Hello,

We mould and stamp electrical fittings for builders of indoor distribution boards. They now want a three-pole moulded case circuit breaker for 250 A feeders, and we plan to make 60,000 a year.

It must carry 250 A at 40 °C on 400 V, 50 Hz, and lose less than 40 W, because the boards have no fan. It has to break 50 kA, or 35 kA and stay in service, with 800 V insulation and 8 kV impulse strength, all to IEC 60947-2. That standard also asks for 8,000 operations.

Fitters need to set the current from 100 to 250 A, and the overload and short-circuit delays separately, without a computer or an auxiliary supply. The settings must be readable with the front closed. A short circuit must still open the breaker if the adjustable protection has failed.

No handle stroke, resetting included, may need more than 120 N at the tip, and the handle must bear that force. If a contact has welded, the handle must not stay at OFF. We also want a manual trip on the front that a passing hand won't set off.

It replaces units in existing boards, so these are fixed:
- four M4 panel screws on 35 x 126 mm
- six M8 terminals at 35 mm pitch, for lugs with 8.4 mm holes and palms up to 20 mm wide
- a door cut-out of 108 x 103 mm, which the front stands in

Keep it within 120 mm wide, 185 mm high and 125 mm deep, measured over the handle wherever it stands. One person holds it while screwing it on, so 3 kg is the limit.

Works cost should stay under 90 euros. Our largest stamping press is 63 tonnes. We can silver solder copper but have no plant to weld it. A worn breaker will be replaced whole.

Regards

# The design

**1. What the breaker has to survive**

Three load cases set the sizes: 250 A for years in still air, 50 kA for a few milliseconds, and 120 N at the handle's tip. The fixed 35 mm pitch leaves each pole 35 mm of width, walls included. I measure x across the poles, y toward the line end and z from the panel.

**2. Separate delays without a supply**

A bimetal and magnet in each pole would need no supply. But a bimetal has one fixed curve and a magnet acts at once, so neither delay could be set. I choose an electronic trip fed by the feeder itself. Each pole has a current transformer with two 1,100-turn coils in series, so 250 A / 2,200 = 0.114 A feeds the board. Six slotted dials at 8.1 mm spacing sit under a clear lid.

A magnet-held plunger turns the trip bar. As a backup, a steel yoke round each load conductor attracts an armature that pulls the same bar directly. I estimate that it acts at about 14 times rated current.

**3. One break per pole**

Two breaks in series would share the arc. They would also need 12 contact tips instead of 6, and 60 arc plates instead of 30, which works against the 90 euros. They don't fit either. One contact and chute reach 54.5 mm from the crossbar's axis. A second set, mirrored, would push the transformer outward and make the case about 198 mm long, against 185 mm allowed. So each pole has one moving arm.

**4. Copper that throws its own contact open**

- The line conductor is a 20 x 4 mm bar (250 / 80 = 3.1 A/mm²). It folds back in a U under the fixed tip, so the current in its upper leg runs opposite to the arm's and repels it in a short circuit.
- The load conductor is 15 x 5 mm through the transformer (3.3 A/mm²).
- The fixed tip is silver-nickel, 8 x 8 x 2 mm. The moving tip is silver-tungsten carbide, 5 x 8 x 2 mm. Unlike materials resist welding. Tungsten-copper would resist it too, but it oxidises in air and would run hotter over the years at 250 A.
- A sliding hinge contact at the arm would add friction to a mechanism with little force to spare. Six copper braids of 12 mm² carry the current instead (250 / 72 = 3.5 A/mm²). We can't weld copper, so they are bought with solid ends.

**5. Arc and gas**

Ten notched steel plates, 1.2 mm thick at 2.8 mm pitch, split and cool each arc. Gas leaves at the line end through a screen with four 18 x 3.4 mm slots. An inner cover roofs the poles. Its ribs lap 8 mm into the pole walls, and its baffles close round each arm.

The case is glass-filled thermoset polyester (BMC). A thermoplastic would soften where the arc heats it.

**6. A handle that can't close slowly**

A handle geared straight to the contacts would move them only as fast as the hand, and couldn't let go while held. I use a toggle instead. The handle carries two springs across the toggle's line, and they snap it straight or folded.

- The crossbar turns 29° and carries all three arms. Its pins sit 13 mm from its axis and rise 13 x sin 29° = 6.3 mm. With the arm's own 22°, the tips part by more than 15 mm.
- The upper links hang on a cradle held by a latch, which a catch in the trip bar props. Turning the bar frees the cradle, and the springs open the contacts even if the handle is held.
- A pin in the handle lever drives the cradle back under its latch, so the handle must go fully down before the breaker closes again.
- With a welded tip, the spring line stays on the ON side of the lever's pivot, and the handle springs back to ON.

The side plates, links and lever are stamped steel. The cradle, latch, catch and riveted pins are case hardened, because they slide under load.

**7. Live mechanism, insulated front**

The mechanism touches the centre arm's pin, so it is live. The inner cover walls it in, and a flanged skirt on the nylon handle closes the slot. The trip button stands only 0.3 mm proud and has a 3.6 mm stroke.

**8. Making it at 60,000 a year**

- **Base, covers, crossbar, trip bar:** compression moulded BMC, with at least 0.5° draft on nearly all the deep walls. The base is moulded round brass inserts.
- **Chute cheeks, screens, end barriers:** compression moulded flat in SMC.
- **Handle, button, dials, lid, panel, bobbins:** injection moulded, with gates on hidden edges.
- **Load conductors, arms, steel plates:** stamped. The steel lever needs the most force: about 400 mm with its holes x 2 mm x 400 MPa = 320 kN, about half of 63 tonnes (618 kN).
- **Line conductors:** bent from flat bar at an inside radius of one thickness.
- **Pins:** cold headed, with ends riveted after fitting.
- **Labels and back sheet:** die cut from adhesive film.
- **Springs, coils, contact tips:** springs are coiled, transformer and trip coils wound, and tips pressed and sintered. Transformer cores are wound from steel strip and cut.
- **Bought:** braided connectors, screws, nuts, washers, inserts, dowel pins, magnets, setting switches and lamps.

**9. Order of assembly**

1. Silver solder the tips, arc runners and the braids' arm ends.
2. Rivet the mechanism round the crossbar, with its main springs hooked in.
3. In a fixture, pin in the arms with their springs. Add the inner cover, trip bar and armatures, then bolt the braids and yokes to the load conductors in their transformers.
4. Put the terminal nuts, line conductors, chutes and vent screens in the base.
5. Lower the poles in, screw them from the back and stick on the back sheet.
6. Screw down the inner cover. Fit the end barriers, actuator, board and setting panel.
7. Fit the cover with its handle and button, then the lid, labels and terminal bolts. Calibrate and test.

**10. Check against the brief**

- **Envelope:** met. It is 107 x 165 mm, and 46 + 66.5 = 112.5 mm deep with the handle upright, within 0.1 mm of its deepest position. The limits are 120 x 185 x 125 mm.
- **Door cut-out:** met. The raised front is at most 105.5 x 100.7 mm, in a cut-out of 108 x 103 mm.
- **Panel screws and terminals:** met. The holes are on 35 x 126 mm and pass M4, as they are about 4.5 mm wide at their narrowest. The M8 terminals are at 35 mm pitch, and 20 mm palms enter slots about 22.5 mm wide.
- **Mass:** to be tested; estimated at 2.5 kg.
- **250 A and 40 W:** to be tested; estimated at 35 W. Current density rises locally to 4.5 A/mm² at the load conductor's M4 hole and about 4.6 in the arm just before its tip.
- **50 kA, 35 kA, 800 V and 8 kV:** to be tested.
- **Settings:** missed for now. The dials and their ticks show through the lid, but the ticks carry no values yet. Their function is to be tested, as the controller has no firmware yet. Before release, the setting panel must be given room for a readable value for each tick, as the ticks of neighbouring dials are only about 1 mm apart. The dials have to be spaced wider, and the board, test port and lid laid out again round them. The model still lacks this room.
- **Backup trip:** to be tested.
- **Handle force:** to be tested. Resetting is estimated at 100 N and relies on a greased cam.
- **Handle strength:** to be tested for the whole load path. The root of the grip sees 120 N x 20.4 mm / 131 mm³ = 19 MPa. The reset pin takes about 120 x 66.5 / 34.2 = 233 N midway between the lever's legs, so it bends at 233 x 29.6 / 4 / 6.28 = 275 MPa.
- **Welded contact:** to be tested. Only the springs return the handle; nothing blocks it rigidly.
- **Manual trip:** met. A hand laid flat on the front presses the button 0.3 mm, and the catch lets go only at about 1.9 mm of its 3.6 mm stroke.
- **8,000 operations:** to be tested. The braids bend as tightly as 5 mm, and the main springs' loops work near their wire's limit. With friction, the closing force at the ON stop is only about 1.2 times what the contact springs need. The loops' fatigue life, and that force with the weakest main springs and the most friction, must be worked out before release.
- **90 euros:** not costed. The single break, stamped mechanism and moulded case serve it.

design.py (build123d, millimetres) builds the pieces and their assembly, and ends with product, the parts list, where each made piece names the folder of its shop programs. Its other words: bodies: what moves as one, the first standing still; joins: how the copies of a body hold; joints: a tree, each at 0 in the pose drawn; holds_by: the pair that keeps a setting, or hand, or load; stops: copies that meet at the end of a range; loops: pins that close a linkage; followers: pushed along until they touch; springs: their two ends; order: each copy with the way it comes from, and how far; show: about six seconds of the product at work; stands: false if it is held, hung or bolted down; mounted: what a wall, door or bench holds; yearly: how many are made in a year; spec: the ratings, loads, sizes and flows of such a product; tools: tool points with their payload; harnesses: wires and cables with their ends, holds and runs, cut to length; fills: oil, gas, sand, potting or vacuum in a vessel, not drawn. Part 1 of 2:

FILE: design.py
"""Three-pole 250 A moulded case circuit breaker with electronic trip, switched ON.

Sizes are given as it lies on its back: x across the poles, y toward the line end, z up from the back.
"""
from math import acos, atan2, copysign, cos, degrees, dist, radians, sin, tan

from build123d import *


# Case
WIDTH, LENGTH, DRAFT = 107, 165, 0.5
FLOOR, JOINT, SHOULDER, FACE, WALL = 4, 50, 84, 90.5, 3
CEILING, FACE_Y = FACE - WALL, 50
PITCH = 35
POLES, SIDES = (-PITCH, 0, PITCH), (-1, 1)
CORNERS = [(i, j) for i in SIDES for j in SIDES]
MOUNTS = [(i * PITCH / 2, j * 63) for i, j in CORNERS]  # M4 panel screws on 35 x 126
WELL_SCREWS = [(i * PITCH / 2, j * 71.4) for i, j in CORNERS]
EDGE_SCREWS = [(i * 48.7, j * 55.5) for i, j in CORNERS]
WELL_D, WELL_SEAT, EDGE_SEAT, MOUNT_STEP, MOUNT_SEAT = 8.8, 74, 77, 36, 64
WELL_INSERT, EDGE_INSERT, INSERT_L, COLLAR_D, COLLAR_H = (4, 6.4), (3, 4.4), 10, 6, 8  # inserts: thread, outside
BACK_T = 0.35
OPENING_W, OPENING_Y = 18, 63.5
LEAD_SLOTS, LEAD_SLOT_H, SHUT_OFF = ((-23, 3.5), (0, 19), (23, 3.5)), 4, 3.5  # blanked accessory lead-outs: y, length
ROOM_X, ROOM_Y = 49.7, 60.5  # inside of the cover

# Face
LABEL_X, LABEL_Y, LABEL_T = (14, 46), (-27.5, 30.5), 0.2
BUTTON, BUTTON_D, BUTTON_GUIDE = (-43, -13.3), 6.5, 80
LAMPS = [(40, 9.5 + 5 * i) for i in range(3)]
WINDOW, WINDOW_L, WINDOW_W = (11.3, -38.5), 73.4, 17
DIALS = [(3 + 8.1 * i, -39) for i in range(6)]
DIAL_D, DIAL_SETTINGS = 5, (180, 108, -72, 180, 0, -36)
PORT, PORT_SIZE = (-5.7, -39.8), (7.2, 10)
SLOT_W, SLOT_Y, SLOT_WAIST, SILL = 14, (-9.4, 26.1), 91.6, 28
BOSS_X, BOSS_Y, BOSS_H, BOSS_R, FLANK_H = 11.2, (-29.5, 30.7), 5, 250, 2
PANEL_T, LID_T, HOOK_W, HOOK_T, HOOK_L, HOOK_Y = 1.4, 1.2, 3, 0.9, 6.5, 4.8

# Current path
LINE_TOP, LOAD_TOP, PAD_END, BOLT_Y = 24, 29, 82, 72.5  # M8 terminals for narrow-palm lugs with an 8.4 hole
LINE_T, LINE_W, LINE_SEAT, RISER_Y, LOOP_Y, LINE_END = 4, 20, 3, 52.5, 32.5, 47
LOOP_TOP = LINE_SEAT + 4 * LINE_T
LOAD_T, LOAD_W = 5, 15
ENDS = ((1, LINE_TOP, LINE_T), (-1, LOAD_TOP, LOAD_T))
STRAP_Y, STRAP_SCREW_L, STRAP_LOCK_T = 62, 16, 0.9
BRAID_T, LAP_Y, LAP_L, BRAID_LOCK_T = 7, -20.5, 10, 1.2
# Six round braids of 12 mm2 a pole hang in a U under the crossbar, in two layers, from a lug on the load conductor to a fork on the arm.
# The inner layer's ends stand 29 apart at ON and 30.5 at OFF or blown open; the outer layer's 35 and 37.5.
BRAID_LAYERS, BRAID_PITCH = {"inner": (1, 36), "outer": (-1, 42.5)}, 5.1  # side, free length
BRAID_WAY = [((-13.6, 19), -15), ((-7, 15.6), -35), ((4, 10.3), 0), ((12.5, 13.3), 37), ((18.3, 19.6), 55)]  # between the layers: (y, z), heading
FORK_L, FORK_ROOT = 11.3, 1.5
TIP_Y, TIP_L, TIP_T, ARM_T, RUNNER_T = 37, 8, 2, 5, 1.5
SCREEN_Y, SCREEN_W, SCREEN_T = 60.5, 24, 2
VENTS = [(0, LINE_TOP + 3.6 + 5.1 * i) for i in range(4)]
CHUTE_Y, CHUTE_L, CHUTE_W, CHEEK_T, POCKET_W, BAFFLE_Y = 40.25, 20.5, 22.6, 1.5, 28, (27.4, 29.8)
PLATE_T, TAB_W, TAB_Y = 1.2, 3, (-5, 5)
PLATE_Z = [22 + 2.8 * i for i in range(10)]
NUT_H, WASHER_T, LOCK_T = 6.8, 1.6, 2

# Mechanism, greased at its pivots and latch faces: pivots as (y, z) and swings in degrees
# While any pair of tips touches, the knee stays on the ON side of the lever's pivot: with a welded pole the handle springs back to ON.
CROSSBAR, ARM_PIN, KNEE, LINK_PIN = (-4, 26), (9, 26), (5, 47.5), (4, 68)
CRADLE, LEVER, LATCH, TRIP_BAR = (22, 65), (-1.5, 46), (-13.8, 49), (-26.5, 62)
LEAN, THROW, OPEN, WIPE, BLOW_OFF, TRIP, UNLATCH, RELEASE = 26, 30, 29, 7, 16, 16, 13, 20
OVER, OFF, TRIPPED = 1.2, 28.6, 14  # the cradle's swing past its latch at reset; where the handle rests
PICK_UP = 19  # the reset pin meets the tripped cradle only past the toggle's dead centre, so that resetting leaves the contacts open
PIN_D, TENON_D, STUD_D, PLAY, HEAD_D, HEAD_H = 4, 3, 5, 0.1, 4.5, 0.6
SHEET_T, LEVER_T, CRADLE_T, SPACER_D, SPACER_WALL, SPACER_L = 1.5, 2, 2.5, 5, 0.4, 15.4
UPPER_X, SPRING_X, LOWER_X, LEVER_X, FRAME_X, BAY_X = 1.35, 8.6, 12.4, 14.8, 17, 19.5
BAY_Y = (-27, 25)
BRIDGE_R, BRIDGE_Y, BRIDGE_W, RESET_PIN, EAR_R = 36.2, 4.2, 14, (-10.5, 32.5), 4.2
HEEL = (RESET_PIN[0] - EAR_R, 21), (-6, 10)  # the lever's edge that meets the stop studs
BREAST = (11.2, 15)  # and the place on it that meets the stop pin
SKIRT_R, SKIRT_W, SKIRT_Y, FLANGE_R, FLANGE_W, HANDLE_R = 45.5, 19, (-28.3, 31), 42.6, 33, 66.5
ARM_PIN_L, COUPLING_L, ARM_HEEL, BELLY = 20, 38, 7, 5.6
NECK_D, TRIP_BAR_D, HUB_D, PADDLE_T, FINGER_L, FINGER_R, HUB_SLOT = 10, 7, 10.6, 3, 4.8, 8.4, -45
HOOK, HOOK_LAP = (4.4, 8), 1.2  # the cradle's nose, seen from the latch's pivot
CATCH_ANGLE, CATCH_R, CATCH_EDGE, CATCH_W, CATCH_T = 60, 3.1, 0.45, 6, 1.5
BLOCK_X = (7.5, LOWER_X - 0.4, 7.5)  # half widths of the crossbar's three arm blocks
FOOT_X, FOOT_Z, FOOT_Y, FOOT_L, FOOT_GRIP = 8.5, 12, (-16.5, 9.2), 9.6, 4
CLINCH_D, FRAME_LOCK_T = 4.2, 1
FRAME_SCREWS = [(i * 12.8, y) for i in SIDES for y in FOOT_Y]
ROCKER_X, ROCKER_L = (-39.5, -FRAME_X - SHEET_T - HEAD_H - 0.3), 7.2
CONTACT_SEAT, LATCH_SEAT, PADDLE_SEAT, RESET_SEAT = (-4, 9.5), (-26, 55), (-44, -15.5), (0.5, 10)

# Trip unit
DECK_TOP, SHROUD_Y = JOINT + 2.5, (-33, 43)
DECK_SCREWS = [(i * PITCH / 2, j * 53.3) for i, j in CORNERS]
RIB_T, RIB_H, RIB_X = 1.6, 8, 23.8
CT_Y, CT_Z, CT_LEAD_X = -41.2, LOAD_TOP - LOAD_T / 2, 6.5
CORE_BOX, COIL_BOX, CT_WALL = (31, 19.6, 33), (20.8, 30.4, 46.8), 0.9  # of the shells: width, length, height
CORE_LEG, CORE_STACK, CORE_WINDOW, COIL_BUILD = 4.8, 14.5, (19.2, 21.3), 5.8  # linear to 12 times the rated current, and true at its peak to 20 times
COIL_Z = (CORE_WINDOW[1] + CORE_LEG) / 2
IRON_T, IRON_W, IRON_TOP, IRON_GAP = 2.5, 20.4, LOAD_TOP + 3, 3.4  # magnetic release: a yoke and an armature in each pole
ROD_FOOT, ROD_HEAD, GUIDE_TOP = IRON_TOP + IRON_GAP + IRON_T, 65, 55.5
ROD_W, ROD_X, ROD_SIDES, ROD_NOSE, ROD_STUD, ROD_WING, ROD_IDLE = 4, 5.3, (1, -1, -1), 5.1, 2.8, 1.6, 0.8
RODS = [(x + i * ROD_X, LAP_Y) for x, i in zip(POLES, ROD_SIDES)]
FINGERS = [x - 2.8 - FINGER_L for x, _ in RODS[1:]]
ACTUATOR, ACTUATOR_L, ACTUATOR_DROP, ACTUATOR_EAR = (-35.3, -56.7, 73), 14, 12, (12.5, 7)
YOKE_W, YOKE_T, SHUNT_D, SHUNT_GAP = 17, 3, 15, 0.3
PLUNGER_D, MAGNET_D, MAGNET_T, POLE_L, SPOOL_Y, SPOOL_L, TRIP_COIL_D = 8, 12, 1, 6, 3, 10.4, 14.8
PUSH_RIB, PUSH_RIB_D, OVERTRAVEL = (-2.2, 11.5), 3, 1.3  # where the plunger meets the reset lever; the reset finger's spare stroke
BOARD_Z, BOARD_T, BOARD_REAR = 77, 1.6, -51.5
BOARD_TOP = BOARD_Z + BOARD_T
BOARD_SCREWS = [(-14.5, -39), (37.5, -27.5), (29, 38)]
PANEL_LEGS = [(-22, -39), (23.3, -45.4), (43.5, -31.5)]
PLUGS = {"J1": -1, "J2": 7, "J3": 39.5, "J4": -9}  # x of the sockets: three transformers, trip coil
SWITCH_H, SPINDLE_D, SPINDLE_H = 4, 2.5, 3.4


def polar(start, length, angle):
    return start[0] + length * cos(radians(angle)), start[1] + length * sin(radians(angle))


def heading(start, end):
    return degrees(atan2(end[1] - start[1], end[0] - start[0]))


def turned(point, angle, origin=(0, 0)):
    """Where a point of a piece lies when the piece is turned and set on an origin."""
    return polar(origin, dist((0, 0), point), heading((0, 0), point) + angle)


def seen_from(origin, point):
    return point[0] - origin[0], point[1] - origin[1]


def tangent(centre, d, side, *lengths):
    """Points along an edge that touches a pin on the given side."""
    return [polar(polar(centre, d / 2, side), length, side + 90) for length in lengths]


STOP_PIN = turned((BREAST[0] + PIN_D / 2, BREAST[1]), -LEAN, LEVER)
STOP_STUD = turned(polar(polar(HEEL[0], 7.5, heading(*HEEL)), STUD_D / 2, heading(*HEEL) - 90), THROW - LEAN, LEVER)
ANCHOR = turned((BRIDGE_Y, BRIDGE_R + LEVER_T / 2), -LEAN, LEVER)
SPRING_LEAN = heading(KNEE, ANCHOR)
SPRING_FOOT = polar(KNEE, -PIN_D / 2 - 0.95, SPRING_LEAN)  # the hooks pass round the knee pin and through the lever's bridge
# Springs: wire, outside diameter, fitted length
MAIN_SPRING = (1.9, 9.5, round(dist(SPRING_FOOT, ANCHOR) + 2.7, 1))
CONTACT_SPRING, RETURN_SPRING, TRIP_BAR_SPRING, PLUNGER_SPRING = (1.4, 7.8, 13.5), (0.6, 5, 9), (0.4, 5, 8), (0.85, 10.4, 6.5)
ARMATURE_SPRING, RESET_SPRING = (0.5, 4.8, ROD_HEAD - GUIDE_TOP), (0.8, 5, 8.5)


def outline(*corners, r=0):
    """A polygon of (x, y) or (x, y, radius); r rounds the corners that name no radius."""
    with BuildSketch() as plan:
        Polygon(*[c[:2] for c in corners], align=None)
        for x, y, radius, *_ in [(*c, r) for c in corners]:
            if radius:
                fillet(plan.vertices().sort_by_distance((x, y, 0))[0], radius)
    return plan.sketch


def rect(x0, x1, y0, y1, r=0):
    (x0, x1), (y0, y1) = sorted((x0, x1)), sorted((y0, y1))
    return outline((x0, y0), (x1, y0), (x1, y1), (x0, y1), r=r)


def pad(w, h, at=(0, 0), r=0):
    return rect(at[0] - w / 2, at[0] + w / 2, at[1] - h / 2, at[1] + h / 2, r)


def discs(d, *centres):
    with BuildSketch() as plan:
        with Locations(*centres or [(0, 0)]):
            Circle(d / 2)
    return plan.sketch


def hexagon(across):
    return outline(*[polar((0, 0), across / 2 / cos(radians(30)), 60 * k) for k in range(6)])


def combined(shapes, less=()):
    with BuildSketch() as plan:
        for shape in shapes:
            add(shape)
        for shape in less:
            add(shape, mode=Mode.SUBTRACT)
    return plan.sketch


def strip(t, r, *middle):
    """The section of a strip t thick, bent at the inside radius r along its middle line."""
    ways = [heading(a, b) for a, b in zip(middle, middle[1:])]
    left, right = [], []
    for point, before, after in zip(middle, ways[:1] + ways, ways + ways[-1:]):
        bend = (after - before + 180) % 360 - 180
        for edge, side in ((left, 1), (right, -1)):
            corner = polar(point, t / 2 / cos(radians(bend / 2)), before + bend / 2 + 90 * side)
            edge.append((*corner, bend and (r if bend * side > 0 else r + t)))
    return outline(*right, *left[::-1])


def prism(plan, start, end, mode=Mode.ADD, plane=Plane.XY):
    extrude(plane.offset(start) * plan, end - start, dir=plane.z_dir, mode=mode)


def drafted(plan, start, end, mode=Mode.ADD, plane=Plane.XY, angle=DRAFT):
    """Extrudes a plan that narrows from start to end, as a mould needs it."""
    solids = [Solid.extrude(face, (0, 0, end - start)) for face in plan.faces()]
    add([plane.offset(start) * s.draft(s.faces().sort_by(Axis.Z)[1:-1], Plane.XY, angle if end > start else -angle) for s in solids], mode=mode)


def revolved(*profile):
    with BuildPart() as piece:
        revolve(Plane.XZ * outline(*profile), Axis.Z)
    return piece.part


def stepped(*steps, start=0):
    """The (radius, z) profile of a pin from its (diameter, length) steps."""
    profile = [(0, start)]
    for d, length in steps:
        profile += [(d / 2, start), (d / 2, start + length)]
        start += length
    return profile + [(0, start)]


def plate(plan, t, *holes):
    with BuildPart() as piece:
        prism(combined([plan], holes), 0, t)
    return piece.part


CUT = Mode.SUBTRACT


# ---------------------------------------------------------------- case
def case_block(bottom, top):
    """The outside that base and cover share, with its corner notches and phase barrier grooves."""
    with BuildPart() as block:
        drafted(pad(WIDTH, LENGTH), 0, top)
        for i, j in CORNERS:
            drafted(rect(i * 49.8, i * WIDTH, j * 76.8, j * LENGTH, 2), FACE, -1, CUT)
            x = i * PITCH / 2
            drafted(rect(x - 3.3, x + 3.3, j * 77.5, j * 80.6), FACE, -1, CUT)
            drafted(rect(x - 2.6, x + 2.6, j * 78, j * LENGTH), FACE, -1, CUT)
        split(bisect_by=Plane.XY.offset(bottom))
    return block.part


def make_insert(d, outside, bored=True):  # knurled, with a waist that the moulding fills
    body = revolved(*stepped((outside, 4), (outside - 0.7, 3), (outside, INSERT_L - 7)))
    return body - plate(discs(d), INSERT_L) if bored else body


def gas_ribs(gap=0):
    """The inner cover's ribs, which lap into the pole walls from the transformers to the end of the arc chutes."""
    y, half = sum(BAFFLE_Y) / 2, RIB_T / 2 + gap
    runs = [(RIB_X, RIB_X, -25, y), (POCKET_W / 2 - 1, RIB_X, y, y), (PITCH / 2, PITCH / 2, y, 49)]
    return combined([rect(i * (x0 - half), i * (x1 + half), y0 - half, y1 + half) for i in SIDES for x0, x1, y0, y1 in runs])


def strap_head(top):
    """The height of the head of the screw that ends just inside a conductor with this top."""
    return top - 0.3 - STRAP_SCREW_L


def back_plan(gap=0):
    return combined([pad(90 + gap, 144 + gap, r=2)], [pad(10 - gap, 21 - gap, p, 1) for p in MOUNTS])


def make_back_sheet():  # seals the live screws in the back
    return plate(back_plan(), BACK_T)


def make_base(inserts=True):
    with BuildPart() as base:
        add(case_block(0, JOINT))
        for i in SIDES:  # side channels, and the tabs that blank the lead-outs
            drafted(rect(i * 52.5, i * WIDTH, -25.5, 25.5), JOINT, -1, CUT)
            for y, length in LEAD_SLOTS:
                drafted(pad(4, length, (i * 53.4, y)), JOINT, JOINT - LEAD_SLOT_H, CUT)
                drafted(pad(1.8, length - 0.3, (i * 50.5, y)), JOINT, JOINT + LEAD_SLOT_H - 0.1, angle=SHUT_OFF)
        drafted(combined([rect(x - half, x + half, *BAY_Y, 0.6) for x, half in zip(POLES, (10.8, BAY_X, 10.8))]), JOINT, FLOOR, CUT)
        with BuildPart(mode=Mode.PRIVATE) as trough:  # follows the line conductor
            y, z = RISER_Y + LINE_T / 2 + 0.3, LINE_TOP - LINE_T
            drafted(rect(-10.6, 10.6, LOOP_Y - 9, OPENING_Y + 1), JOINT, LINE_SEAT)
            prism(outline((y, 0), (LENGTH, 0), (LENGTH, z), (y, z, LINE_T)), -LINE_W, LINE_W, CUT, Plane.YZ)
        with GridLocations(PITCH, 0, len(POLES), 1):  # arc chute, line conductor, transformer and load conductor zones
            drafted(rect(-POCKET_W / 2, POCKET_W / 2, BAFFLE_Y[0] - 0.2, CHUTE_Y + CHUTE_L / 2 + 0.45, 0.3), JOINT, LOOP_TOP, CUT)
            add(trough.part, mode=CUT)
            for w, length, high in (CORE_BOX, COIL_BOX):
                drafted(pad(w + 1, length + 1, (0, CT_Y), 0.6), JOINT, CT_Z - high / 2 - 0.2, CUT)
            drafted(pad(4, 4, (0, CT_Y), 1), FLOOR, CT_Z - COIL_BOX[2] / 2 - 0.8, CUT)  # clears the shells' gates
            drafted(combined([rect(-8, 8, -SCREEN_Y, CT_Y), rect(-10.1, 10.1, -OPENING_Y - 1, -SCREEN_Y)]), JOINT, LOAD_TOP - LOAD_T, CUT)
            for j, top, t in ENDS:  # terminal seats, screen slots, conductor screws from the back, nut pockets
                drafted(rect(-11.5, 11.5, j * OPENING_Y, j * LENGTH), JOINT, top - t, CUT)
                drafted(pad(SCREEN_W + 0.7, SCREEN_T + 0.6, (0, j * SCREEN_Y)), JOINT, top, CUT)
                with Locations((0, j * STRAP_Y)):
                    drafted(discs(8.2), 0, strap_head(top) + STRAP_LOCK_T, CUT)
                    drafted(discs(4.6), top - t, strap_head(top), CUT)
                with Locations((0, j * BOLT_Y)):
                    drafted(hexagon(13.3), top - t, top - t - NUT_H, CUT)
                    drafted(discs(9), top - t - NUT_H, top - 19, CUT)
        with Locations(*[(i * (FOOT_X + 5.5), y) for i in SIDES for y in FOOT_Y]):  # pedestals for the mechanism
            drafted(pad(11, 12, r=1), FLOOR, FOOT_Z)
        drafted(discs(6.2, *FRAME_SCREWS), 0, FOOT_Z - FOOT_GRIP, CUT)
        drafted(discs(3.5, *FRAME_SCREWS), FOOT_Z - FOOT_GRIP, FOOT_Z, CUT)
        prism(back_plan(0.6), 0, BACK_T + 0.1, CUT)
        prism(discs(NECK_D + 0.2, CROSSBAR), -PITCH, PITCH, CUT, Plane.YZ)  # crossbar saddles
        drafted(pad(2 * PITCH, NECK_D + 0.7, (0, CROSSBAR[0])), JOINT, CROSSBAR[1], CUT)
        drafted(gas_ribs(0.1), JOINT, JOINT - RIB_H - 0.2, CUT)
        drafted(discs(WELL_D - 0.9, *MOUNTS), JOINT, MOUNT_SEAT)  # posts and collars keep the joint's gas from the screws
        drafted(discs(COLLAR_D, *EDGE_SCREWS), JOINT, JOINT + COLLAR_H)
        prism(discs(3.2, *EDGE_SCREWS), JOINT, JOINT + COLLAR_H, CUT)
        drafted(discs(5, *MOUNTS), MOUNT_SEAT, MOUNT_STEP, CUT)
        drafted(discs(5.4, *MOUNTS), 0, MOUNT_STEP, CUT)
        for sizes, screws in ((WELL_INSERT, WELL_SCREWS), (EDGE_INSERT, EDGE_SCREWS)) * inserts:  # moulded in
            with Locations(*[(*p, JOINT - INSERT_L) for p in screws]):
                add(make_insert(*sizes, bored=False), mode=CUT)
        drafted(discs(2.5, *DECK_SCREWS), JOINT, JOINT - 8.5, CUT)
        for w, h, x, y in ((11, 7, PITCH / 2, 71.5), (4, 14, 48, 67), (9, 4, PITCH / 2, 56)):  # coring from the back
            with GridLocations(2 * x, 2 * y, 2, 2):
                drafted(pad(w, h, r=1), 0, 16, CUT)
    return base.part


def room_plan(gap=0):
    """The inside of the cover, stepped round its screw bosses."""
    steps = [(ROOM_X - gap, 50.6), (44.3 - gap, 50.6), (44.3 - gap, ROOM_Y), (23.7 + gap, ROOM_Y),
             (23.7 + gap, 56.9), (11.3 - gap, 56.9), (11.3 - gap, ROOM_Y)]
    quarter = [(x, y - gap) for x, y in steps]
    half = quarter + [(-x, y) for x, y in quarter[::-1]]
    return outline(*half, *[(-x, -y) for x, y in half], r=1)


def label_plan(side, gap=0):
    (x0, x1), (y0, y1) = LABEL_X, LABEL_Y
    inner, outer = side * (x0 + gap), side * (x1 - gap)
    return outline(*[(inner, y0 + gap), (outer, y0 + gap, 2), (outer, y1 - gap, 2), (inner, y1 - gap)][::side])


def window_plan(gap=0):
    ear = pad(5.5 - 2 * gap, 6 - 2 * gap, (WINDOW_L / 2 - 2.75, WINDOW_W / 2 - 2.5), 1.2)
    return combined([pad(WINDOW_L - 2 * gap, WINDOW_W - 2 * gap, r=2 - gap), ear])


def lead_outs():
    with BuildPart() as notches:
        drafted(combined([pad(WIDTH, length, (0, y)) for y, length in LEAD_SLOTS]), JOINT, JOINT + LEAD_SLOT_H, angle=SHUT_OFF)
    return notches.part


def make_cover():
    with BuildPart() as surround:  # the arched boss round the handle; its flanks slope down to the labels
        drafted(rect(-BOSS_X, BOSS_X, *BOSS_Y), FACE, FACE + BOSS_H + 1, angle=12)
        prism(discs(2 * BOSS_R, (sum(BOSS_Y) / 2, FACE + BOSS_H - BOSS_R)), -WIDTH, WIDTH, Mode.INTERSECT, Plane.YZ)
        foot, ridge = LABEL_X[0] - 0.2, BOSS_X - 0.5
        loft([Pos(Z=FACE) * rect(-foot, foot, *BOSS_Y), Pos(Z=FACE + FLANK_H) * rect(-ridge, ridge, BOSS_Y[0] + 1, BOSS_Y[1] - 1)])
    with BuildPart() as cover:
        add(case_block(JOINT, FACE))
        for j in SIDES:
            drafted(rect(-WIDTH, WIDTH, j * FACE_Y, j * LENGTH), FACE, SHOULDER, CUT, angle=3)
        fillet(cover.edges().group_by(Axis.Z)[-1], 0.7)
        add(surround.part)
        for x, j in [(x, j) for x in POLES for j in SIDES]:  # terminal openings, with lips that lap into the base
            opening = rect(x - OPENING_W / 2, x + OPENING_W / 2, j * OPENING_Y, j * LENGTH, 2.2)
            drafted(opening, SHOULDER, JOINT, CUT)
            drafted(pad(OPENING_W + 1, 1.4, (x, j * 80.2)), SHOULDER, JOINT, CUT)  # grooves for a terminal shield
            lips = [rect(x - 9.8, x + 9.8, j * 61.9, j * 66), rect(x - 11.2, x + 11.2, j * (OPENING_Y + 0.3), j * 71)]
            drafted(combined(lips, [opening]), JOINT, JOINT - 5)
        for (x, y), (_, screw_y) in zip(MOUNTS, WELL_SCREWS):
            with BuildSketch(mode=Mode.PRIVATE) as well:
                with Locations((x, (y + screw_y) / 2)):
                    SlotCenterToCenter(abs(screw_y - y), WELL_D, rotation=90)
            drafted(well.sketch, SHOULDER, JOINT, CUT)
            drafted(pad(WELL_D + 1, WELL_D + 1, (x, screw_y + copysign(0.7, y))), JOINT, WELL_SEAT)
        for (x, y), (i, _) in zip(EDGE_SCREWS, CORNERS):
            with BuildSketch(mode=Mode.PRIVATE) as notch:
                with Locations((x + i * 5, y)):
                    SlotCenterToCenter(10, 6.4)
            drafted(notch.sketch, SHOULDER, EDGE_SEAT, CUT)
        shoulders = [e for e in cover.edges().filter_by_position(Axis.Z, SHOULDER - 0.01, SHOULDER + 0.01) if abs(e.center().Y) > FACE_Y + 2]
        fillet(shoulders, 0.4)
        drafted(discs(5, *WELL_SCREWS), JOINT, WELL_SEAT, CUT)
        drafted(discs(COLLAR_D + 0.25, *EDGE_SCREWS), JOINT, JOINT + COLLAR_H + 0.3, CUT)
        drafted(discs(3.9, *EDGE_SCREWS), JOINT, EDGE_SEAT, CUT)
        drafted(room_plan(), JOINT, SHOULDER - WALL, CUT)
        drafted(pad(2 * ROOM_X - 0.8, 2 * FACE_Y - 4.8, r=1), SHOULDER - WALL, CEILING, CUT)
        for x in POLES:  # ribs back the inner cover against the arc's pressure
            drafted(rect(x - 1.2, x + 1.2, FACE_Y - 2, ROOM_Y + 0.5), SHOULDER - WALL, DECK_TOP + 0.2)
        add(lead_outs(), mode=CUT)
        drafted(pad(SKIRT_W, 5, (0, SLOT_Y[1] + 2)), CEILING, CEILING - 8)  # narrows the gap over the skirt
        for r, w in ((SKIRT_R, SKIRT_W), (FLANGE_R, FLANGE_W)):
            with BuildPart(mode=CUT):
                prism(discs(2 * r + 0.6, LEVER), -w, w, plane=Plane.YZ)
                drafted(pad(w + 0.9, LENGTH), CEILING - 9, FACE + 5, Mode.INTERSECT)
        tongues = (-1, -29, -11.4, 77.5), (1, -29, TRIP_BAR[0] + 5, TRIP_BAR[1] + 4), (1, TRIP_BAR[0] + 4, TRIP_BAR[0] + FINGER_R + 0.3, TRIP_BAR[1] - 1.7)
        for i, y0, y1, z in tongues:  # they shut the shroud round the trip bar
            drafted(rect(i * BAY_X, i * (BAY_X + 2), y0, y1), CEILING, z)
        for end in (SLOT_WAIST - 14, SLOT_WAIST + 10):
            drafted(rect(-SLOT_W / 2, SLOT_W / 2, *SLOT_Y), SLOT_WAIST, end, CUT, angle=-DRAFT)
        sill = cover.faces().sort_by_distance((0, SLOT_Y[0], SLOT_WAIST + 2))[0]
        draft(sill, Plane.XY.offset(SLOT_WAIST), SILL)
        for i in SIDES:
            prism(label_plan(i), FACE - LABEL_T - 0.1, FACE, CUT)
            drafted(pad(3, HOOK_W, (WINDOW[0] + i * (WINDOW_L / 2 + 1.5), WINDOW[1] + HOOK_Y)), CEILING, CEILING - HOOK_L)  # ledges for the lid
        drafted(discs(BUTTON_D + 3.5, BUTTON), CEILING, BUTTON_GUIDE)
        prism(discs(BUTTON_D + 0.3, BUTTON), BUTTON_GUIDE, FACE, CUT)
        prism(discs(2.6, *LAMPS), CEILING, FACE, CUT)
        prism(discs(3.8, *LAMPS), CEILING, FACE - 1.5, CUT)
        prism(Pos(*WINDOW) * window_plan(), CEILING, FACE, CUT)
        prism(pad(10, 2, (WINDOW[0], WINDOW[1] - WINDOW_W / 2)), FACE - 1.5, FACE, CUT)  # nail notch
        prism(pad(3, 1.4, (WINDOW[0], WINDOW[1] - WINDOW_W / 2)), CEILING, FACE, CUT)  # clears the lid's gate
    return cover.part


def make_inner_cover():  # roofs the poles
    x, y, z = ACTUATOR
    ear = (x + ACTUATOR_EAR[0], y + ACTUATOR_EAR[1])
    (rear, front), top, guide = SHROUD_Y, CEILING - 0.2, ROD_W + 3.2
    with BuildPart() as deck:
        drafted(combined([room_plan(0.3)], [discs(3.2, *DECK_SCREWS), rect(-WIDTH, WIDTH, -LENGTH, SCREEN_T / 2 + 0.3 - SCREEN_Y)]), JOINT, DECK_TOP)
        drafted(rect(-BAY_X - 2.3, BAY_X + 2.3, rear - 1.6, front + 2.2, 1), DECK_TOP, top)
        root = max(deck.faces().filter_by(Plane.XY).sort_by(Axis.Z)[1].inner_wires(), key=lambda wire: wire.length)
        fillet(root.edges(), 1)
        drafted(rect(-BAY_X - 0.1, BAY_X + 0.1, 0, front, 1), top, DECK_TOP, CUT)
        drafted(rect(-BAY_X - 0.1, BAY_X + 0.1, rear, BAFFLE_Y[0]), top, JOINT, CUT)
        prism(rect(-WIDTH, WIDTH, -LENGTH, -29), top - PANEL_T, top, CUT)
        drafted(rect(-25, -15, rear + 0.2, -10.8), top, TRIP_BAR[1] - HUB_D / 2 - 0.5, CUT)
        drafted(pad(10, TRIP_BAR_D + 1.2, (BAY_X, TRIP_BAR[0])), top, TRIP_BAR[1] - 4, CUT)
        drafted(rect(15, 25, TRIP_BAR[0], TRIP_BAR[0] + FINGER_R + 0.6), top, TRIP_BAR[1] - 2, CUT)
        drafted(rect(-ROD_X - guide / 2, 4.5, rear - 1, LAP_Y - guide / 2 + 0.5), JOINT, DECK_TOP)
        drafted(rect(-4.5, 4.4, rear - 1, LATCH_SEAT[0] + 2.3), DECK_TOP, LATCH_SEAT[1] + 2.8)  # latch spring seat
        with Locations(*RODS):  # guides and spring seats of the armatures
            for end in (ROD_FOOT, GUIDE_TOP):
                drafted(pad(guide, guide, r=1), JOINT, end)
            drafted(rect(-2.6, 2.6, 0, ROD_NOSE + 2.6, 1), DECK_TOP, GUIDE_TOP)
            drafted(discs(3.4, (0, ROD_NOSE)), GUIDE_TOP, GUIDE_TOP + 2)
            drafted(pad(ROD_W + 0.25, ROD_W + 0.25), GUIDE_TOP, ROD_FOOT, CUT)
        drafted(rect(-3.3, 2.7, LATCH_SEAT[0] - 0.05, LAP_Y + ROD_W / 2), LATCH_SEAT[1] + 2.8, DECK_TOP, CUT)
        drafted(rect(-2.7, 2.7, LAP_Y, LAP_Y + guide), GUIDE_TOP, DECK_TOP, CUT)
        prism(rect(-1.7, 1.7, LATCH_SEAT[0], LAP_Y), JOINT, DECK_TOP, CUT)
        peg_reach = PADDLE_SEAT[1] + 1.7 - TRIP_BAR[0]  # the peg stops the trip bar and guides its spring
        peg_top = TRIP_BAR[1] - PADDLE_T / 2 / cos(radians(RELEASE)) - peg_reach * tan(radians(RELEASE))
        drafted(discs(3.4, PADDLE_SEAT), DECK_TOP, peg_top)
        drafted(discs(7, *BOARD_SCREWS), DECK_TOP, BOARD_Z)
        drafted(pad(5, 4, (BOARD_SCREWS[0][0], rear - 3)), DECK_TOP, BOARD_Z)
        prism(discs(2.4, *BOARD_SCREWS), BOARD_Z - 9, BOARD_Z, CUT)
        seat = z - ACTUATOR_DROP  # actuator seat, with a fence against turning
        drafted(pad(4, ACTUATOR_L, (x, ear[1])), DECK_TOP, seat)
        drafted(pad(2, 10, (x - YOKE_W / 2 - 1, ear[1] + 5)), DECK_TOP, seat + 5)
        drafted(discs(7, ear), DECK_TOP, seat)
        prism(discs(2.4, ear), seat - 8, seat, CUT)
        with GridLocations(PITCH, 0, len(POLES), 1):  # baffles shut each arc chamber round its arm; lead holes
            drafted(combined([rect(i * (ARM_T / 2 + 0.4), i * (POCKET_W / 2 - 0.2), *BAFFLE_Y) for i in SIDES]), JOINT, LOOP_TOP + 0.2)
            drafted(pad(6, 8, (CT_LEAD_X, CT_Y - 1), 1), DECK_TOP, JOINT, CUT)
        drafted(gas_ribs(), JOINT, JOINT - RIB_H)
        for i in SIDES:  # tongues that shut the saddles over the crossbar's necks
            drafted(pad(4.4, NECK_D + 0.4, (i * (BAY_X + 2.4), CROSSBAR[0])), JOINT, CROSSBAR[1] + NECK_D / 2 + 0.1)
    return deck.part


def make_label(side):
    holes = discs(2.8, *LAMPS) if side > 0 else discs(BUTTON_D + 0.5, BUTTON)
    return plate(label_plan(side, 0.2), LABEL_T, holes)


# ---------------------------------------------------------------- current path
LINE_RUN = [(y, top - LINE_T / 2) for y, top in ((PAD_END, LINE_TOP), (RISER_Y, LINE_TOP), (RISER_Y, LINE_SEAT + LINE_T), (LOOP_Y, LINE_SEAT + LINE_T))]


def make_line_conductor():  # folded back under its tip, so that a short circuit throws the arm open and the arc into the chute
    centre = (LOOP_Y, LINE_SEAT + 2 * LINE_T)
    loop = combined([discs(4 * LINE_T, centre)], [discs(2 * LINE_T, centre), rect(LOOP_Y, LENGTH, 0, JOINT)])
    with BuildPart() as bar:
        prism(combined([strip(LINE_T, LINE_T, *LINE_RUN), loop, rect(LOOP_Y, LINE_END, LOOP_TOP - LINE_T, LOOP_TOP)]), -LINE_W / 2, LINE_W / 2, plane=Plane.YZ)
        prism(combined([discs(8.5, (0, BOLT_Y)), discs(4, (0, STRAP_Y))]), 0, JOINT, CUT)
    return bar.part


def make_load_conductor(tapped=True):  # M4 for its screw, M5 for the braid
    half = [(LINE_W / 2, -PAD_END, 2), (LINE_W / 2, -66, 2), (LOAD_W / 2, -64, 0), (LOAD_W / 2, LAP_Y + LAP_L / 2, 2)]
    holes = [discs(4, (0, -STRAP_Y)), discs(5, (0, LAP_Y))] * tapped
    return plate(outline(*half, *[(-x, y, r) for x, y, r in half[::-1]]), LOAD_T, discs(8.5, (0, -BOLT_Y)), *holes)


def make_arc_runner():
    return plate(rect(-7, 7, TIP_Y + TIP_L / 2 + 0.3, LINE_END + 1.5, 1), RUNNER_T)


def make_fixed_tip():
    return plate(pad(TIP_L, TIP_L, r=0.5), TIP_T)


def make_moving_tip():
    return plate(pad(ARM_T, TIP_L, r=0.5), TIP_T)


def make_moving_arm():  # a horn for the contact spring above the pin, a notch for the braids' fork before it; its nose leads the arc to the upper plates
    nose, under = TIP_Y + TIP_L / 2 - ARM_PIN[0], LOOP_TOP + 2 * TIP_T - ARM_PIN[1]
    horn = CROSSBAR[0] + CONTACT_SEAT[0] + CONTACT_SPRING[2] - ARM_PIN[0]
    end, lean = BRAID_WAY[-1]
    notch, toe = [turned((FORK_ROOT, v), lean, seen_from(ARM_PIN, end)) for v in (BRAID_PITCH, -2)]
    plan = outline((-ARM_HEEL, -BELLY - 2, 1), (*polar(notch, -5.5, lean), 5), (*notch, 1), toe, (19, toe[1]), (nose - TIP_L - 1, under), (nose, under, 0), (nose, 4.8), (22, 8.5), (5, 8.5),
                   (3, 13.5), (horn, 13.5, 0.5), (horn, 5.3, 0.5), (-ARM_HEEL, 2.5), r=2)
    return plate(plan, ARM_T, discs(PIN_D + PLAY))


def make_braid_lug():  # a pole's braids are press-welded together in a solid pad at each end
    (mouth, lean), top = BRAID_WAY[0], LOAD_TOP - LOAD_T
    (rear, front), (low, high) = [LAP_Y + j * LAP_L / 2 for j in SIDES], [polar(mouth, j * BRAID_PITCH, lean + 90) for j in SIDES]
    with BuildPart() as lug:
        prism(outline((rear, top), (rear, top - BRAID_T), (front, top - BRAID_T), low, (high[0], top)), -LOAD_W / 2, LOAD_W / 2, plane=Plane.YZ)
        prism(discs(5.3, (0, LAP_Y)), 0, JOINT, CUT)
    return lug.part


def make_braid_fork():  # straddles the arm
    (end, lean), v = BRAID_WAY[-1], BRAID_PITCH
    side = outline((0, -v), (0.5, -v), (FORK_ROOT, v - BRAID_T), (FORK_L, v - BRAID_T), (FORK_L, v), (0, v))
    with BuildPart() as fork:
        prism(Location(seen_from(ARM_PIN, end), lean) * side, (ARM_T - LOAD_W) / 2, (ARM_T + LOAD_W) / 2)
        add(make_moving_arm(), mode=CUT)
    return fork.part


def make_arc_plate(staked=True):
    x, y, reach = CHUTE_W / 2, CHUTE_L / 2, CHUTE_W / 2 + CHEEK_T
    with BuildPart() as splitter:
        prism(outline((-x, -y), (-4.5, -y), (-4, 1), (0, 5), (4, 1), (4.5, -y), (x, -y), (x, y), (-x, y), r=1), 0, PLATE_T)
        for i, tab_y in [(i, tab_y) for i in SIDES for tab_y in TAB_Y]:  # tabs, spread outside the cheeks
            w, proud = (TAB_W + 1, 0.6) if staked else (TAB_W, 0.8)
            prism(rect(i * x, i * reach, tab_y - TAB_W / 2, tab_y + TAB_W / 2), 0, PLATE_T)
            prism(rect(i * reach, i * (reach + proud), tab_y - w / 2, tab_y + w / 2), 0, PLATE_T)
    return splitter.part


CHEEK_SLOTS = [(y, z + PLATE_T / 2) for y in TAB_Y for z in PLATE_Z]


def make_chute_cheek():
    plan = rect(-CHUTE_L / 2, CHUTE_L / 2, LOOP_TOP, JOINT - 0.1, 1)
    return plate(plan, CHEEK_T, *[pad(TAB_W + 0.1, PLATE_T + 0.1, at) for at in CHEEK_SLOTS])


def make_end_barrier(foot=LOAD_TOP, *vents):
    return plate(rect(-SCREEN_W / 2, SCREEN_W / 2, foot, JOINT - 0.1, 0.5), SCREEN_T, *vents)


def make_vent_screen():
    return make_end_barrier(LINE_TOP, *[pad(18, 3.4, at, 1) for at in VENTS])


def make_crossbar(drilled=True):
    reach = ARM_PIN[0] - CROSSBAR[0]
    front = reach - ARM_HEEL / cos(radians(WIPE)) - BELLY * tan(radians(WIPE))  # the arm's heel stops here when the tips part
    back = outline((-0.2, -BELLY - 0.1), (30, -BELLY - 0.1), (30, 15.3), (-4, 15.3), (-5.8, 13.5), (-5.8, 3), (-3.4, -2.2))  # clears braids and armature
    with BuildPart() as bar:
        for x, half in zip(POLES, BLOCK_X):
            for end in (-front, 6):
                drafted(rect(x - half, x + half, -BELLY, 15.2, 0.5), 0, end, plane=Plane.XZ)
            for i in SIDES:
                drafted(rect(x + i * (ARM_T / 2 + 0.05), x + i * (half - 0.1), -5.3, 5.3), 0, -reach - 5.3, plane=Plane.XZ)
            drafted(discs(CONTACT_SPRING[1] + 0.6, (x, CONTACT_SEAT[1])), -front, -CONTACT_SEAT[0], CUT, Plane.XZ)
        fillet(bar.edges().filter_by(Axis.X).group_by(Axis.Y)[-1], 4)
        prism(back, -WIDTH, WIDTH, Mode.INTERSECT, Plane.YZ)
        neck = (10.8, 0), (28, 0), (27.6, 5.6), (24.8, 5.6), (24.7, NECK_D / 2), (11.2, NECK_D / 2)  # its collar bears on the pole wall and hinders the gas
        for i in SIDES:
            revolve(outline(*[(i * x, r) for x, r in neck][::i]), Axis.X)
        if drilled:
            prism(discs(PIN_D + PLAY, (reach, 0)), -WIDTH, WIDTH, CUT, Plane.YZ)
    return bar.part


# ---------------------------------------------------------------- mechanism
def keyway(turn=0):
    """The slot beside a bore through which the trip bar's fingers pass as it is pushed in."""
    return Rot(Z=turn) * rect(0, FINGER_R + 0.3, -PADDLE_T / 2 - 0.15, PADDLE_T / 2 + 0.15, 0.6)


def make_side_plate(side):
    x, front, top = side * (FRAME_X + SHEET_T / 2), CRADLE[0] + 4.5, CRADLE[1] + 4.5
    (y0, y1), (y2, y3) = [(y - FOOT_L / 2, y + FOOT_L / 2) for y in FOOT_Y]
    neck, low, rear = NECK_D / 2 + 0.3, FOOT_Z + 5, TRIP_BAR[0] - 5.9
    plan = outline((y0, 0, 0), (y1, 0, 0), (y1, low), (CROSSBAR[0] - neck, low), (CROSSBAR[0] - neck, CROSSBAR[1] + neck, 5),
                   (CROSSBAR[0] + neck, CROSSBAR[1] + neck, 5), (CROSSBAR[0] + neck, low), (y2, low), (y2, 0, 0), (y3, 0, 0), (y3, low), (17, 22, 4),
                   (17, 42, 4), (front, 59, 4), (front, top, 4), (17, top, 4), (10, 61, 4), (-7, 61, 4), (-11, 64, 4), (-18, 64, 2), (-22, 68, 5),
                   (rear, 68, 5), (rear, 57, 4), (y0, 46, 4), r=1)
    pin = turned(seen_from(CROSSBAR, ARM_PIN), OPEN, CROSSBAR)  # the coupling pin stops against the window's upper edge
    window = rect(pin[0] - 2.5, ARM_PIN[0] + 2.5, ARM_PIN[1] - 3, pin[1] + PIN_D / 2, 1.5)
    with BuildPart() as frame:
        prism(strip(SHEET_T, 1, (side * FOOT_X, FOOT_Z + SHEET_T / 2), (x, FOOT_Z + SHEET_T / 2), (x, top + 1)), -40, 40, plane=Plane.XZ)
        holes = [discs(TENON_D, CRADLE, LATCH, STOP_PIN, LEVER, STOP_STUD), discs(TRIP_BAR_D + 0.2, TRIP_BAR), Pos(*TRIP_BAR) * keyway(), window]
        prism(combined([plan], holes), -20, 20, Mode.INTERSECT, Plane.YZ)
        prism(discs(CLINCH_D, *FRAME_SCREWS), FOOT_Z, FOOT_Z + SHEET_T, CUT)  # for M3 clinch nuts
    return frame.part


def make_lever():
    x, z, top = LEVER_X + LEVER_T / 2, BRIDGE_R + LEVER_T / 2, BRIDGE_R + 4
    rear, front, ear_z = BRIDGE_Y - BRIDGE_W / 2, BRIDGE_Y + BRIDGE_W / 2, RESET_PIN[1] + EAR_R
    leg = outline((-6, -6, 5), (6, -6, 5), (BREAST[0], BREAST[1] - 3, 4), (BREAST[0], BREAST[1] + 3, 4), (9, 27, 4), (front, 33, 2), (front, top), (rear, top),
                  (rear, 33, 1), (rear - 3, 33, 1), (rear - 4, ear_z, 2), (HEEL[0][0], ear_z, 4), (*HEEL[0], 3), (*HEEL[1], 5))
    with BuildPart() as lever:
        prism(strip(LEVER_T, LEVER_T, (-x, -7), (-x, z), (x, z), (x, -7)), -20, -rear, plane=Plane.XZ)
        prism(combined([rect(i * LEVER_X, i * (LEVER_X + LEVER_T), -20, rear) for i in SIDES]), -7, top)
        prism(combined([leg], [discs(STUD_D + PLAY), discs(PIN_D, RESET_PIN)]), -20, 20, Mode.INTERSECT, Plane.YZ)
        prism(discs(2.9, *[(i * SPRING_X, BRIDGE_Y + j * 3.4) for i, j in CORNERS]), BRIDGE_R, top, CUT)  # eyes for the spring hooks
    return lever.part


def make_cradle(stock=0):  # stock is ground off the nose after hardening
    stop = tangent(turned(seen_from(CRADLE, STOP_PIN), TRIP), PIN_D, -10, 4, -2)
    first, last = [turned(seen_from(CRADLE, turned(RESET_PIN, handle - LEAN, LEVER)), -swing) for handle, swing in ((PICK_UP, -TRIP), (THROW, OVER))]
    foot, crest, tip = tangent(first, PIN_D, 200, 2.5) + tangent(last, PIN_D, 225, 0.35, -1.4)  # the reset pin's cam
    knee_y, knee_z = seen_from(CRADLE, polar(KNEE, PIN_D / 2, 0))
    nose_y, nose_z = seen_from(CRADLE, (LATCH[0] + HOOK[0], LATCH[1] + HOOK[1] + stock))
    plan = outline((4.7, 5, 4.5), (-17, 7.3, 4), (-21, 6.8, 3), (-27.5, 5.3, 3), (*foot, 1.8), crest, tip, polar(tip, 3.6, 225), (-36.6, -0.7, 6.5), (-27.6, -0.3),
                   (-28, nose_z, 0.6), (nose_y, nose_z, 0.3), (nose_y + 1.2, nose_z - 3.8), (-24, nose_z - 3.8, 3), (-19, -9, 3),
                   (knee_y, -11, 2), (knee_y, knee_z - 1.8), (knee_y + 4.2, knee_z - 1.2), (-9, -7, 2), *stop, (4.7, stop[1][1]), r=1.2)
    return plate(plan, CRADLE_T, discs(PIN_D + PLAY, (0, 0), seen_from(CRADLE, LINK_PIN)))


def make_latch(stock=0):  # the cradle pulls its hook well off centre, and the trip bar's catch props its beak
    y, z = HOOK[0], HOOK[1] - stock
    crown, tip, throat = [turned(p, CATCH_ANGLE, seen_from(LATCH, TRIP_BAR)) for p in ((CATCH_R + 1.4, 1.9), (CATCH_R - 0.1, -0.25), (CATCH_R + 4.4, -2.6))]
    seat = LATCH_SEAT[0] + RETURN_SPRING[2] - LATCH[0]
    plan = outline((-4.7, -4.7, 4.5), (4.7, -4.7, 4.5), (4.7, 1.5), (y - 0.5, 4), (y - 0.5, z, 0.3), (y + HOOK_LAP, z, 0.3), (y + 1.8, 13.8), (-1.2, 13.8, 6), (-5.2, 21.2, 2),
                   (-10, 20.8, 2), crown, (*tip, 0.3), (*throat, 0.5), (-3, 13), (seat - 0.8, 9.6, 0.3), (seat - 0.8, 9, 0.2), (seat, 8.7, 0.2), (seat, 3.3, 0.2), (-4.7, 2.6, 0.5), r=1)
    return plate(plan, CRADLE_T, discs(PIN_D + PLAY))


def make_link(length):  # riveted at its origin, pivoted at its far end
    with BuildSketch() as plan:
        with Locations((length / 2, 0)):
            SlotCenterToCenter(length, 7.6)
    return plate(plan.sketch, SHEET_T, discs(TENON_D), discs(PIN_D + PLAY, (length, 0)))


def make_upper_link():
    return make_link(dist(LINK_PIN, KNEE))


def make_lower_link():
    return make_link(dist(KNEE, ARM_PIN))


TENON = [(TENON_D, SHEET_T), (HEAD_D, HEAD_H)]
RESET_STEPS = [(6, 1), (PIN_D, 2 * (LEVER_X + LEVER_T)), (6, 1)]


def make_shoulder_pin(half):
    return revolved(*stepped(*TENON[::-1], (PIN_D, 2 * half), *TENON, start=-half - SHEET_T - HEAD_H))


def make_frame_pin():
    return make_shoulder_pin(FRAME_X)


def make_knee_pin():
    return make_shoulder_pin(LOWER_X)


def make_link_pin():
    return make_shoulder_pin(UPPER_X)


def make_pivot_stud():
    return revolved(*stepped((STUD_D, FRAME_X - LEVER_X), *TENON))


def make_reset_pin():
    return revolved(*stepped(*RESET_STEPS, start=-1))


def make_spacer():
    return plate(discs(SPACER_D), SPACER_L, discs(SPACER_D - 2 * SPACER_WALL))


def make_spring(wire, outside, length):
    return plate(discs(outside), length, discs(outside - 2 * wire))


def make_main_spring():
    wire, outside, length = MAIN_SPRING
    r, loop = (outside - wire) / 2, outside - 1.5 * wire
    with BuildPart() as coil:
        add(Pos(Z=loop) * make_spring(wire, outside, length - 2 * loop))
        with Locations((0, 0, r), (0, 0, length - r)):
            Torus(r, wire / 2 - 0.02, rotation=(90, 0, 0))
        prism(pad(2 * outside, 2 * outside), 0, length, Mode.INTERSECT)
    return coil.part


CATCH_PLACE = Rot(X=CATCH_ANGLE) * Pos(Z=CATCH_EDGE - CATCH_T)


def make_catch(stock=0):  # hardened, and moulded into the trip bar by its two ends
    half = [(7, -1.3), (7, 1.5), (CATCH_W / 2, 1.5), (CATCH_W / 2, CATCH_R + stock, 0)]
    return plate(outline(*half, *[(-x, *rest) for x, *rest in half[::-1]], r=0.7), CATCH_T)


def make_trip_bar(catch=True):  # one moulding: a paddle for the button, the actuator and the first armature, and a finger for each other armature
    start, root, end = 0.45 - ROOM_X, ROCKER_X[0] - 0.2, FINGERS[1] + FINGER_L + 0.1
    wing = RODS[0][0] - 2.9
    with BuildPart() as bar:
        revolve(outline((start, 0), (end + 0.1, 0), (end, TRIP_BAR_D / 2), (start + 0.1, TRIP_BAR_D / 2)), Axis.X)
        paddle = outline((-48, 0), (root, 0), (root, 6, 0.3), (wing, 6, 1), (wing, 16, 2), (-48, 16, 2))
        prism(combined([paddle, *[rect(x, x + FINGER_L, 0, FINGER_R, 0.5) for x in FINGERS]]), -PADDLE_T / 2, PADDLE_T / 2)
        prism(Rot(Z=CATCH_ANGLE) * rect(CATCH_R, 6, -2, 2), -6, WIDTH, CUT, Plane.YZ)  # this flat slides in under the latch's beak
        with BuildPart(mode=CUT):  # the beak falls through this notch
            prism(Rot(Z=CATCH_ANGLE) * rect(-6, 6, CATCH_EDGE, 6), -6, 6, plane=Plane.YZ)
            drafted(pad(CATCH_W + 0.8, 14), 6, -6, Mode.INTERSECT, angle=1)
        if catch:
            add(CATCH_PLACE * make_catch(), mode=CUT)
    return bar.part


def spring_cup(y, back):
    """A wall from y to back, with two lips that seat the reset spring."""
    z = RESET_SEAT[1]
    return combined([rect(y + copysign(1.2, y - back), back, z - 4, z + 4, 0.4)], [rect(y, y + copysign(2, y - back), z - 2.7, z + 2.7)])

def make_reset_lever():  # rides on the trip bar: the plunger strikes its rib, and its dog trips the bar
    with BuildPart() as rocker:
        drafted(combined([discs(HUB_D), discs(PUSH_RIB_D, PUSH_RIB), rect(-2.4, 1, 4, 7)]), 0, ROCKER_L)
        drafted(spring_cup(RESET_SEAT[0] + 0.1, -2.6), 0, ROCKER_X[1] - ROCKER_X[0] - 1.7)
        prism(rect(3, 10, PADDLE_T / 2, 4.3, 0.5), 0, 2.8)
        drafted(combined([discs(TRIP_BAR_D + 0.3), keyway(HUB_SLOT)]), ROCKER_L, 0, CUT)
    return rocker.part


def make_reset_finger():  # the lever pushes it; through the preloaded reset spring it takes the plunger home, then runs on
    nose = seen_from(TRIP_BAR, turned((HEEL[0][0] + OVERTRAVEL - 2, 29), THROW - LEAN, LEVER))
    y = RESET_SEAT[0] + RESET_SPRING[2]
    with BuildPart() as fork:
        drafted(combined([discs(HUB_D), rect(-4.6, -2.5, 0, 12, 0.4), rect(0, y + 2.5, 3, 5.4, 0.4), rect(y, y + 2.5, 4, 7), spring_cup(y, y + 2.5)]), 0, -ROCKER_L)
        prism(rect(-2.9, y + 2, 4, 13.5), -1.5, 0)
        drafted(discs(HUB_D), 0, HEAD_H)
        drafted(rect(nose[0] - 4, nose[0] + 2, nose[1] - 2, nose[1] + 1.6, 1.7), 0, -ROCKER_X[1] - LEVER_X)
        drafted(combined([discs(TRIP_BAR_D + 0.3), keyway(HUB_SLOT)]), -ROCKER_L, HEAD_H, CUT)
    return fork.part


# ---------------------------------------------------------------- controls
def make_handle():
    x = SKIRT_W / 2  # flanges under the cover keep the live mechanism 15 from the hand
    half = [(x - 0.1, SKIRT_R), (x, FLANGE_R), (FLANGE_W / 2, FLANGE_R), (FLANGE_W / 2, FLANGE_R - 1.3), (x - 1.3, FLANGE_R - 1.3), (x - 1.5, SKIRT_R - 2)]
    with BuildPart() as handle:
        revolve(Plane.XZ * outline(*half[::-1], *[(-x, r) for x, r in half]), Axis.X)
        prism(rect(-FLANGE_W, FLANGE_W, *SKIRT_Y), 0, HANDLE_R, Mode.INTERSECT)
        drafted(pad(13.4, 8.2, r=1.3), SKIRT_R - 1.5, HANDLE_R, angle=2)
        chamfer(handle.edges().group_by(Axis.Z)[-1], 0.4)
        drafted(pad(13.6, 9, r=0.5), SKIRT_R - 1.5, SKIRT_R + 0.6)
        with Locations((0, BRIDGE_Y)):  # saddle on the lever's bridge
            with BuildPart(mode=Mode.PRIVATE) as saddle:
                drafted(pad(11, BRIDGE_W + 5.6), SKIRT_R, BRIDGE_R - 0.5)
                prism(discs(2 * SKIRT_R - 2, (-BRIDGE_Y, 0)), -x, x, Mode.INTERSECT, Plane.YZ)
                drafted(pad(16, BRIDGE_W + 2.65), BRIDGE_R - 0.5, BRIDGE_R + LEVER_T, CUT, angle=LEAN + 1)
                drafted(pad(7.6, BRIDGE_W), BRIDGE_R + LEVER_T, SKIRT_R, CUT)
            add(saddle.part)
        drafted(pad(7.4, 3.8, r=1), SKIRT_R - 3, HANDLE_R - 2.5, CUT, angle=1.5)
    return handle.part


def make_trip_button():
    foot = TRIP_BAR[1] + PADDLE_T / 2 - BUTTON_GUIDE
    with BuildPart() as button:
        drafted(discs(BUTTON_D), 0, FACE + 0.3 - BUTTON_GUIDE)
        fillet(button.edges().group_by(Axis.Z)[-1], 0.4)
        prism(discs(BUTTON_D + 2.5), -1.5, 0)  # flange and hollow stem
        drafted(discs(BUTTON_D), 0, foot)
        drafted(discs(3.5), foot, FACE - 1.5 - BUTTON_GUIDE, CUT)
    return button.part


def make_setting_panel():
    with BuildPart() as panel:
        hooks = [pad(8.4, HOOK_W + 0.8, (WINDOW[0] + i * (WINDOW_L / 2 + 1.5), WINDOW[1] + HOOK_Y)) for i in SIDES]
        plan = pad(WINDOW_L + 2, WINDOW_W + 1, (WINDOW[0], WINDOW[1] + 0.2), 1)
        prism(combined([plan], [discs(DIAL_D + 0.3, *DIALS), pad(*PORT_SIZE, PORT), *hooks]), -PANEL_T, 0)
        with BuildSketch():
            with Locations(*DIALS):
                with PolarLocations(DIAL_D / 2 + 0.8, 10, start_angle=90):
                    Rectangle(0.8, 0.35)
        extrude(amount=-0.25, mode=CUT)
        drafted(discs(3, *PANEL_LEGS), -PANEL_T, BOARD_TOP + 0.2 - CEILING)  # legs, pegged in the board and held down by the cover
        prism(discs(1.9, *PANEL_LEGS), BOARD_Z - CEILING - 0.5, BOARD_TOP + 0.2 - CEILING)
    return panel.part


def make_test_cap():
    w, h = PORT_SIZE
    with BuildPart() as cap:
        prism(pad(w + 0.2, h + 0.2), -PANEL_T, 0.7)
        chamfer(cap.edges().group_by(Axis.Z)[0], 0.3)
        prism(pad(w + 0.2, h + 1, (0, 0.4)), 0.7, 1.5)  # with a lip for a nail
    return cap.part


def spindle_plan(d):
    return combined([discs(d)], [rect(-d, d, d / 2 - 0.5, d)])


def make_dial():
    top = CEILING + 0.8 - BOARD_TOP - SWITCH_H
    with BuildPart() as dial:
        drafted(discs(DIAL_D), 0.4, top)
        drafted(discs(DIAL_D + 1.4), 0.4, top - PANEL_T - 1)  # collar, captive under the panel
        prism(spindle_plan(SPINDLE_D + 0.1), 0, SPINDLE_H, CUT)
        prism(pad(3.8, 0.9), top - 0.8, top, CUT)
        prism(outline((-0.9, 1), (0.9, 1), (0, 2)), top - 0.3, top, CUT)  # pointer
    return dial.part
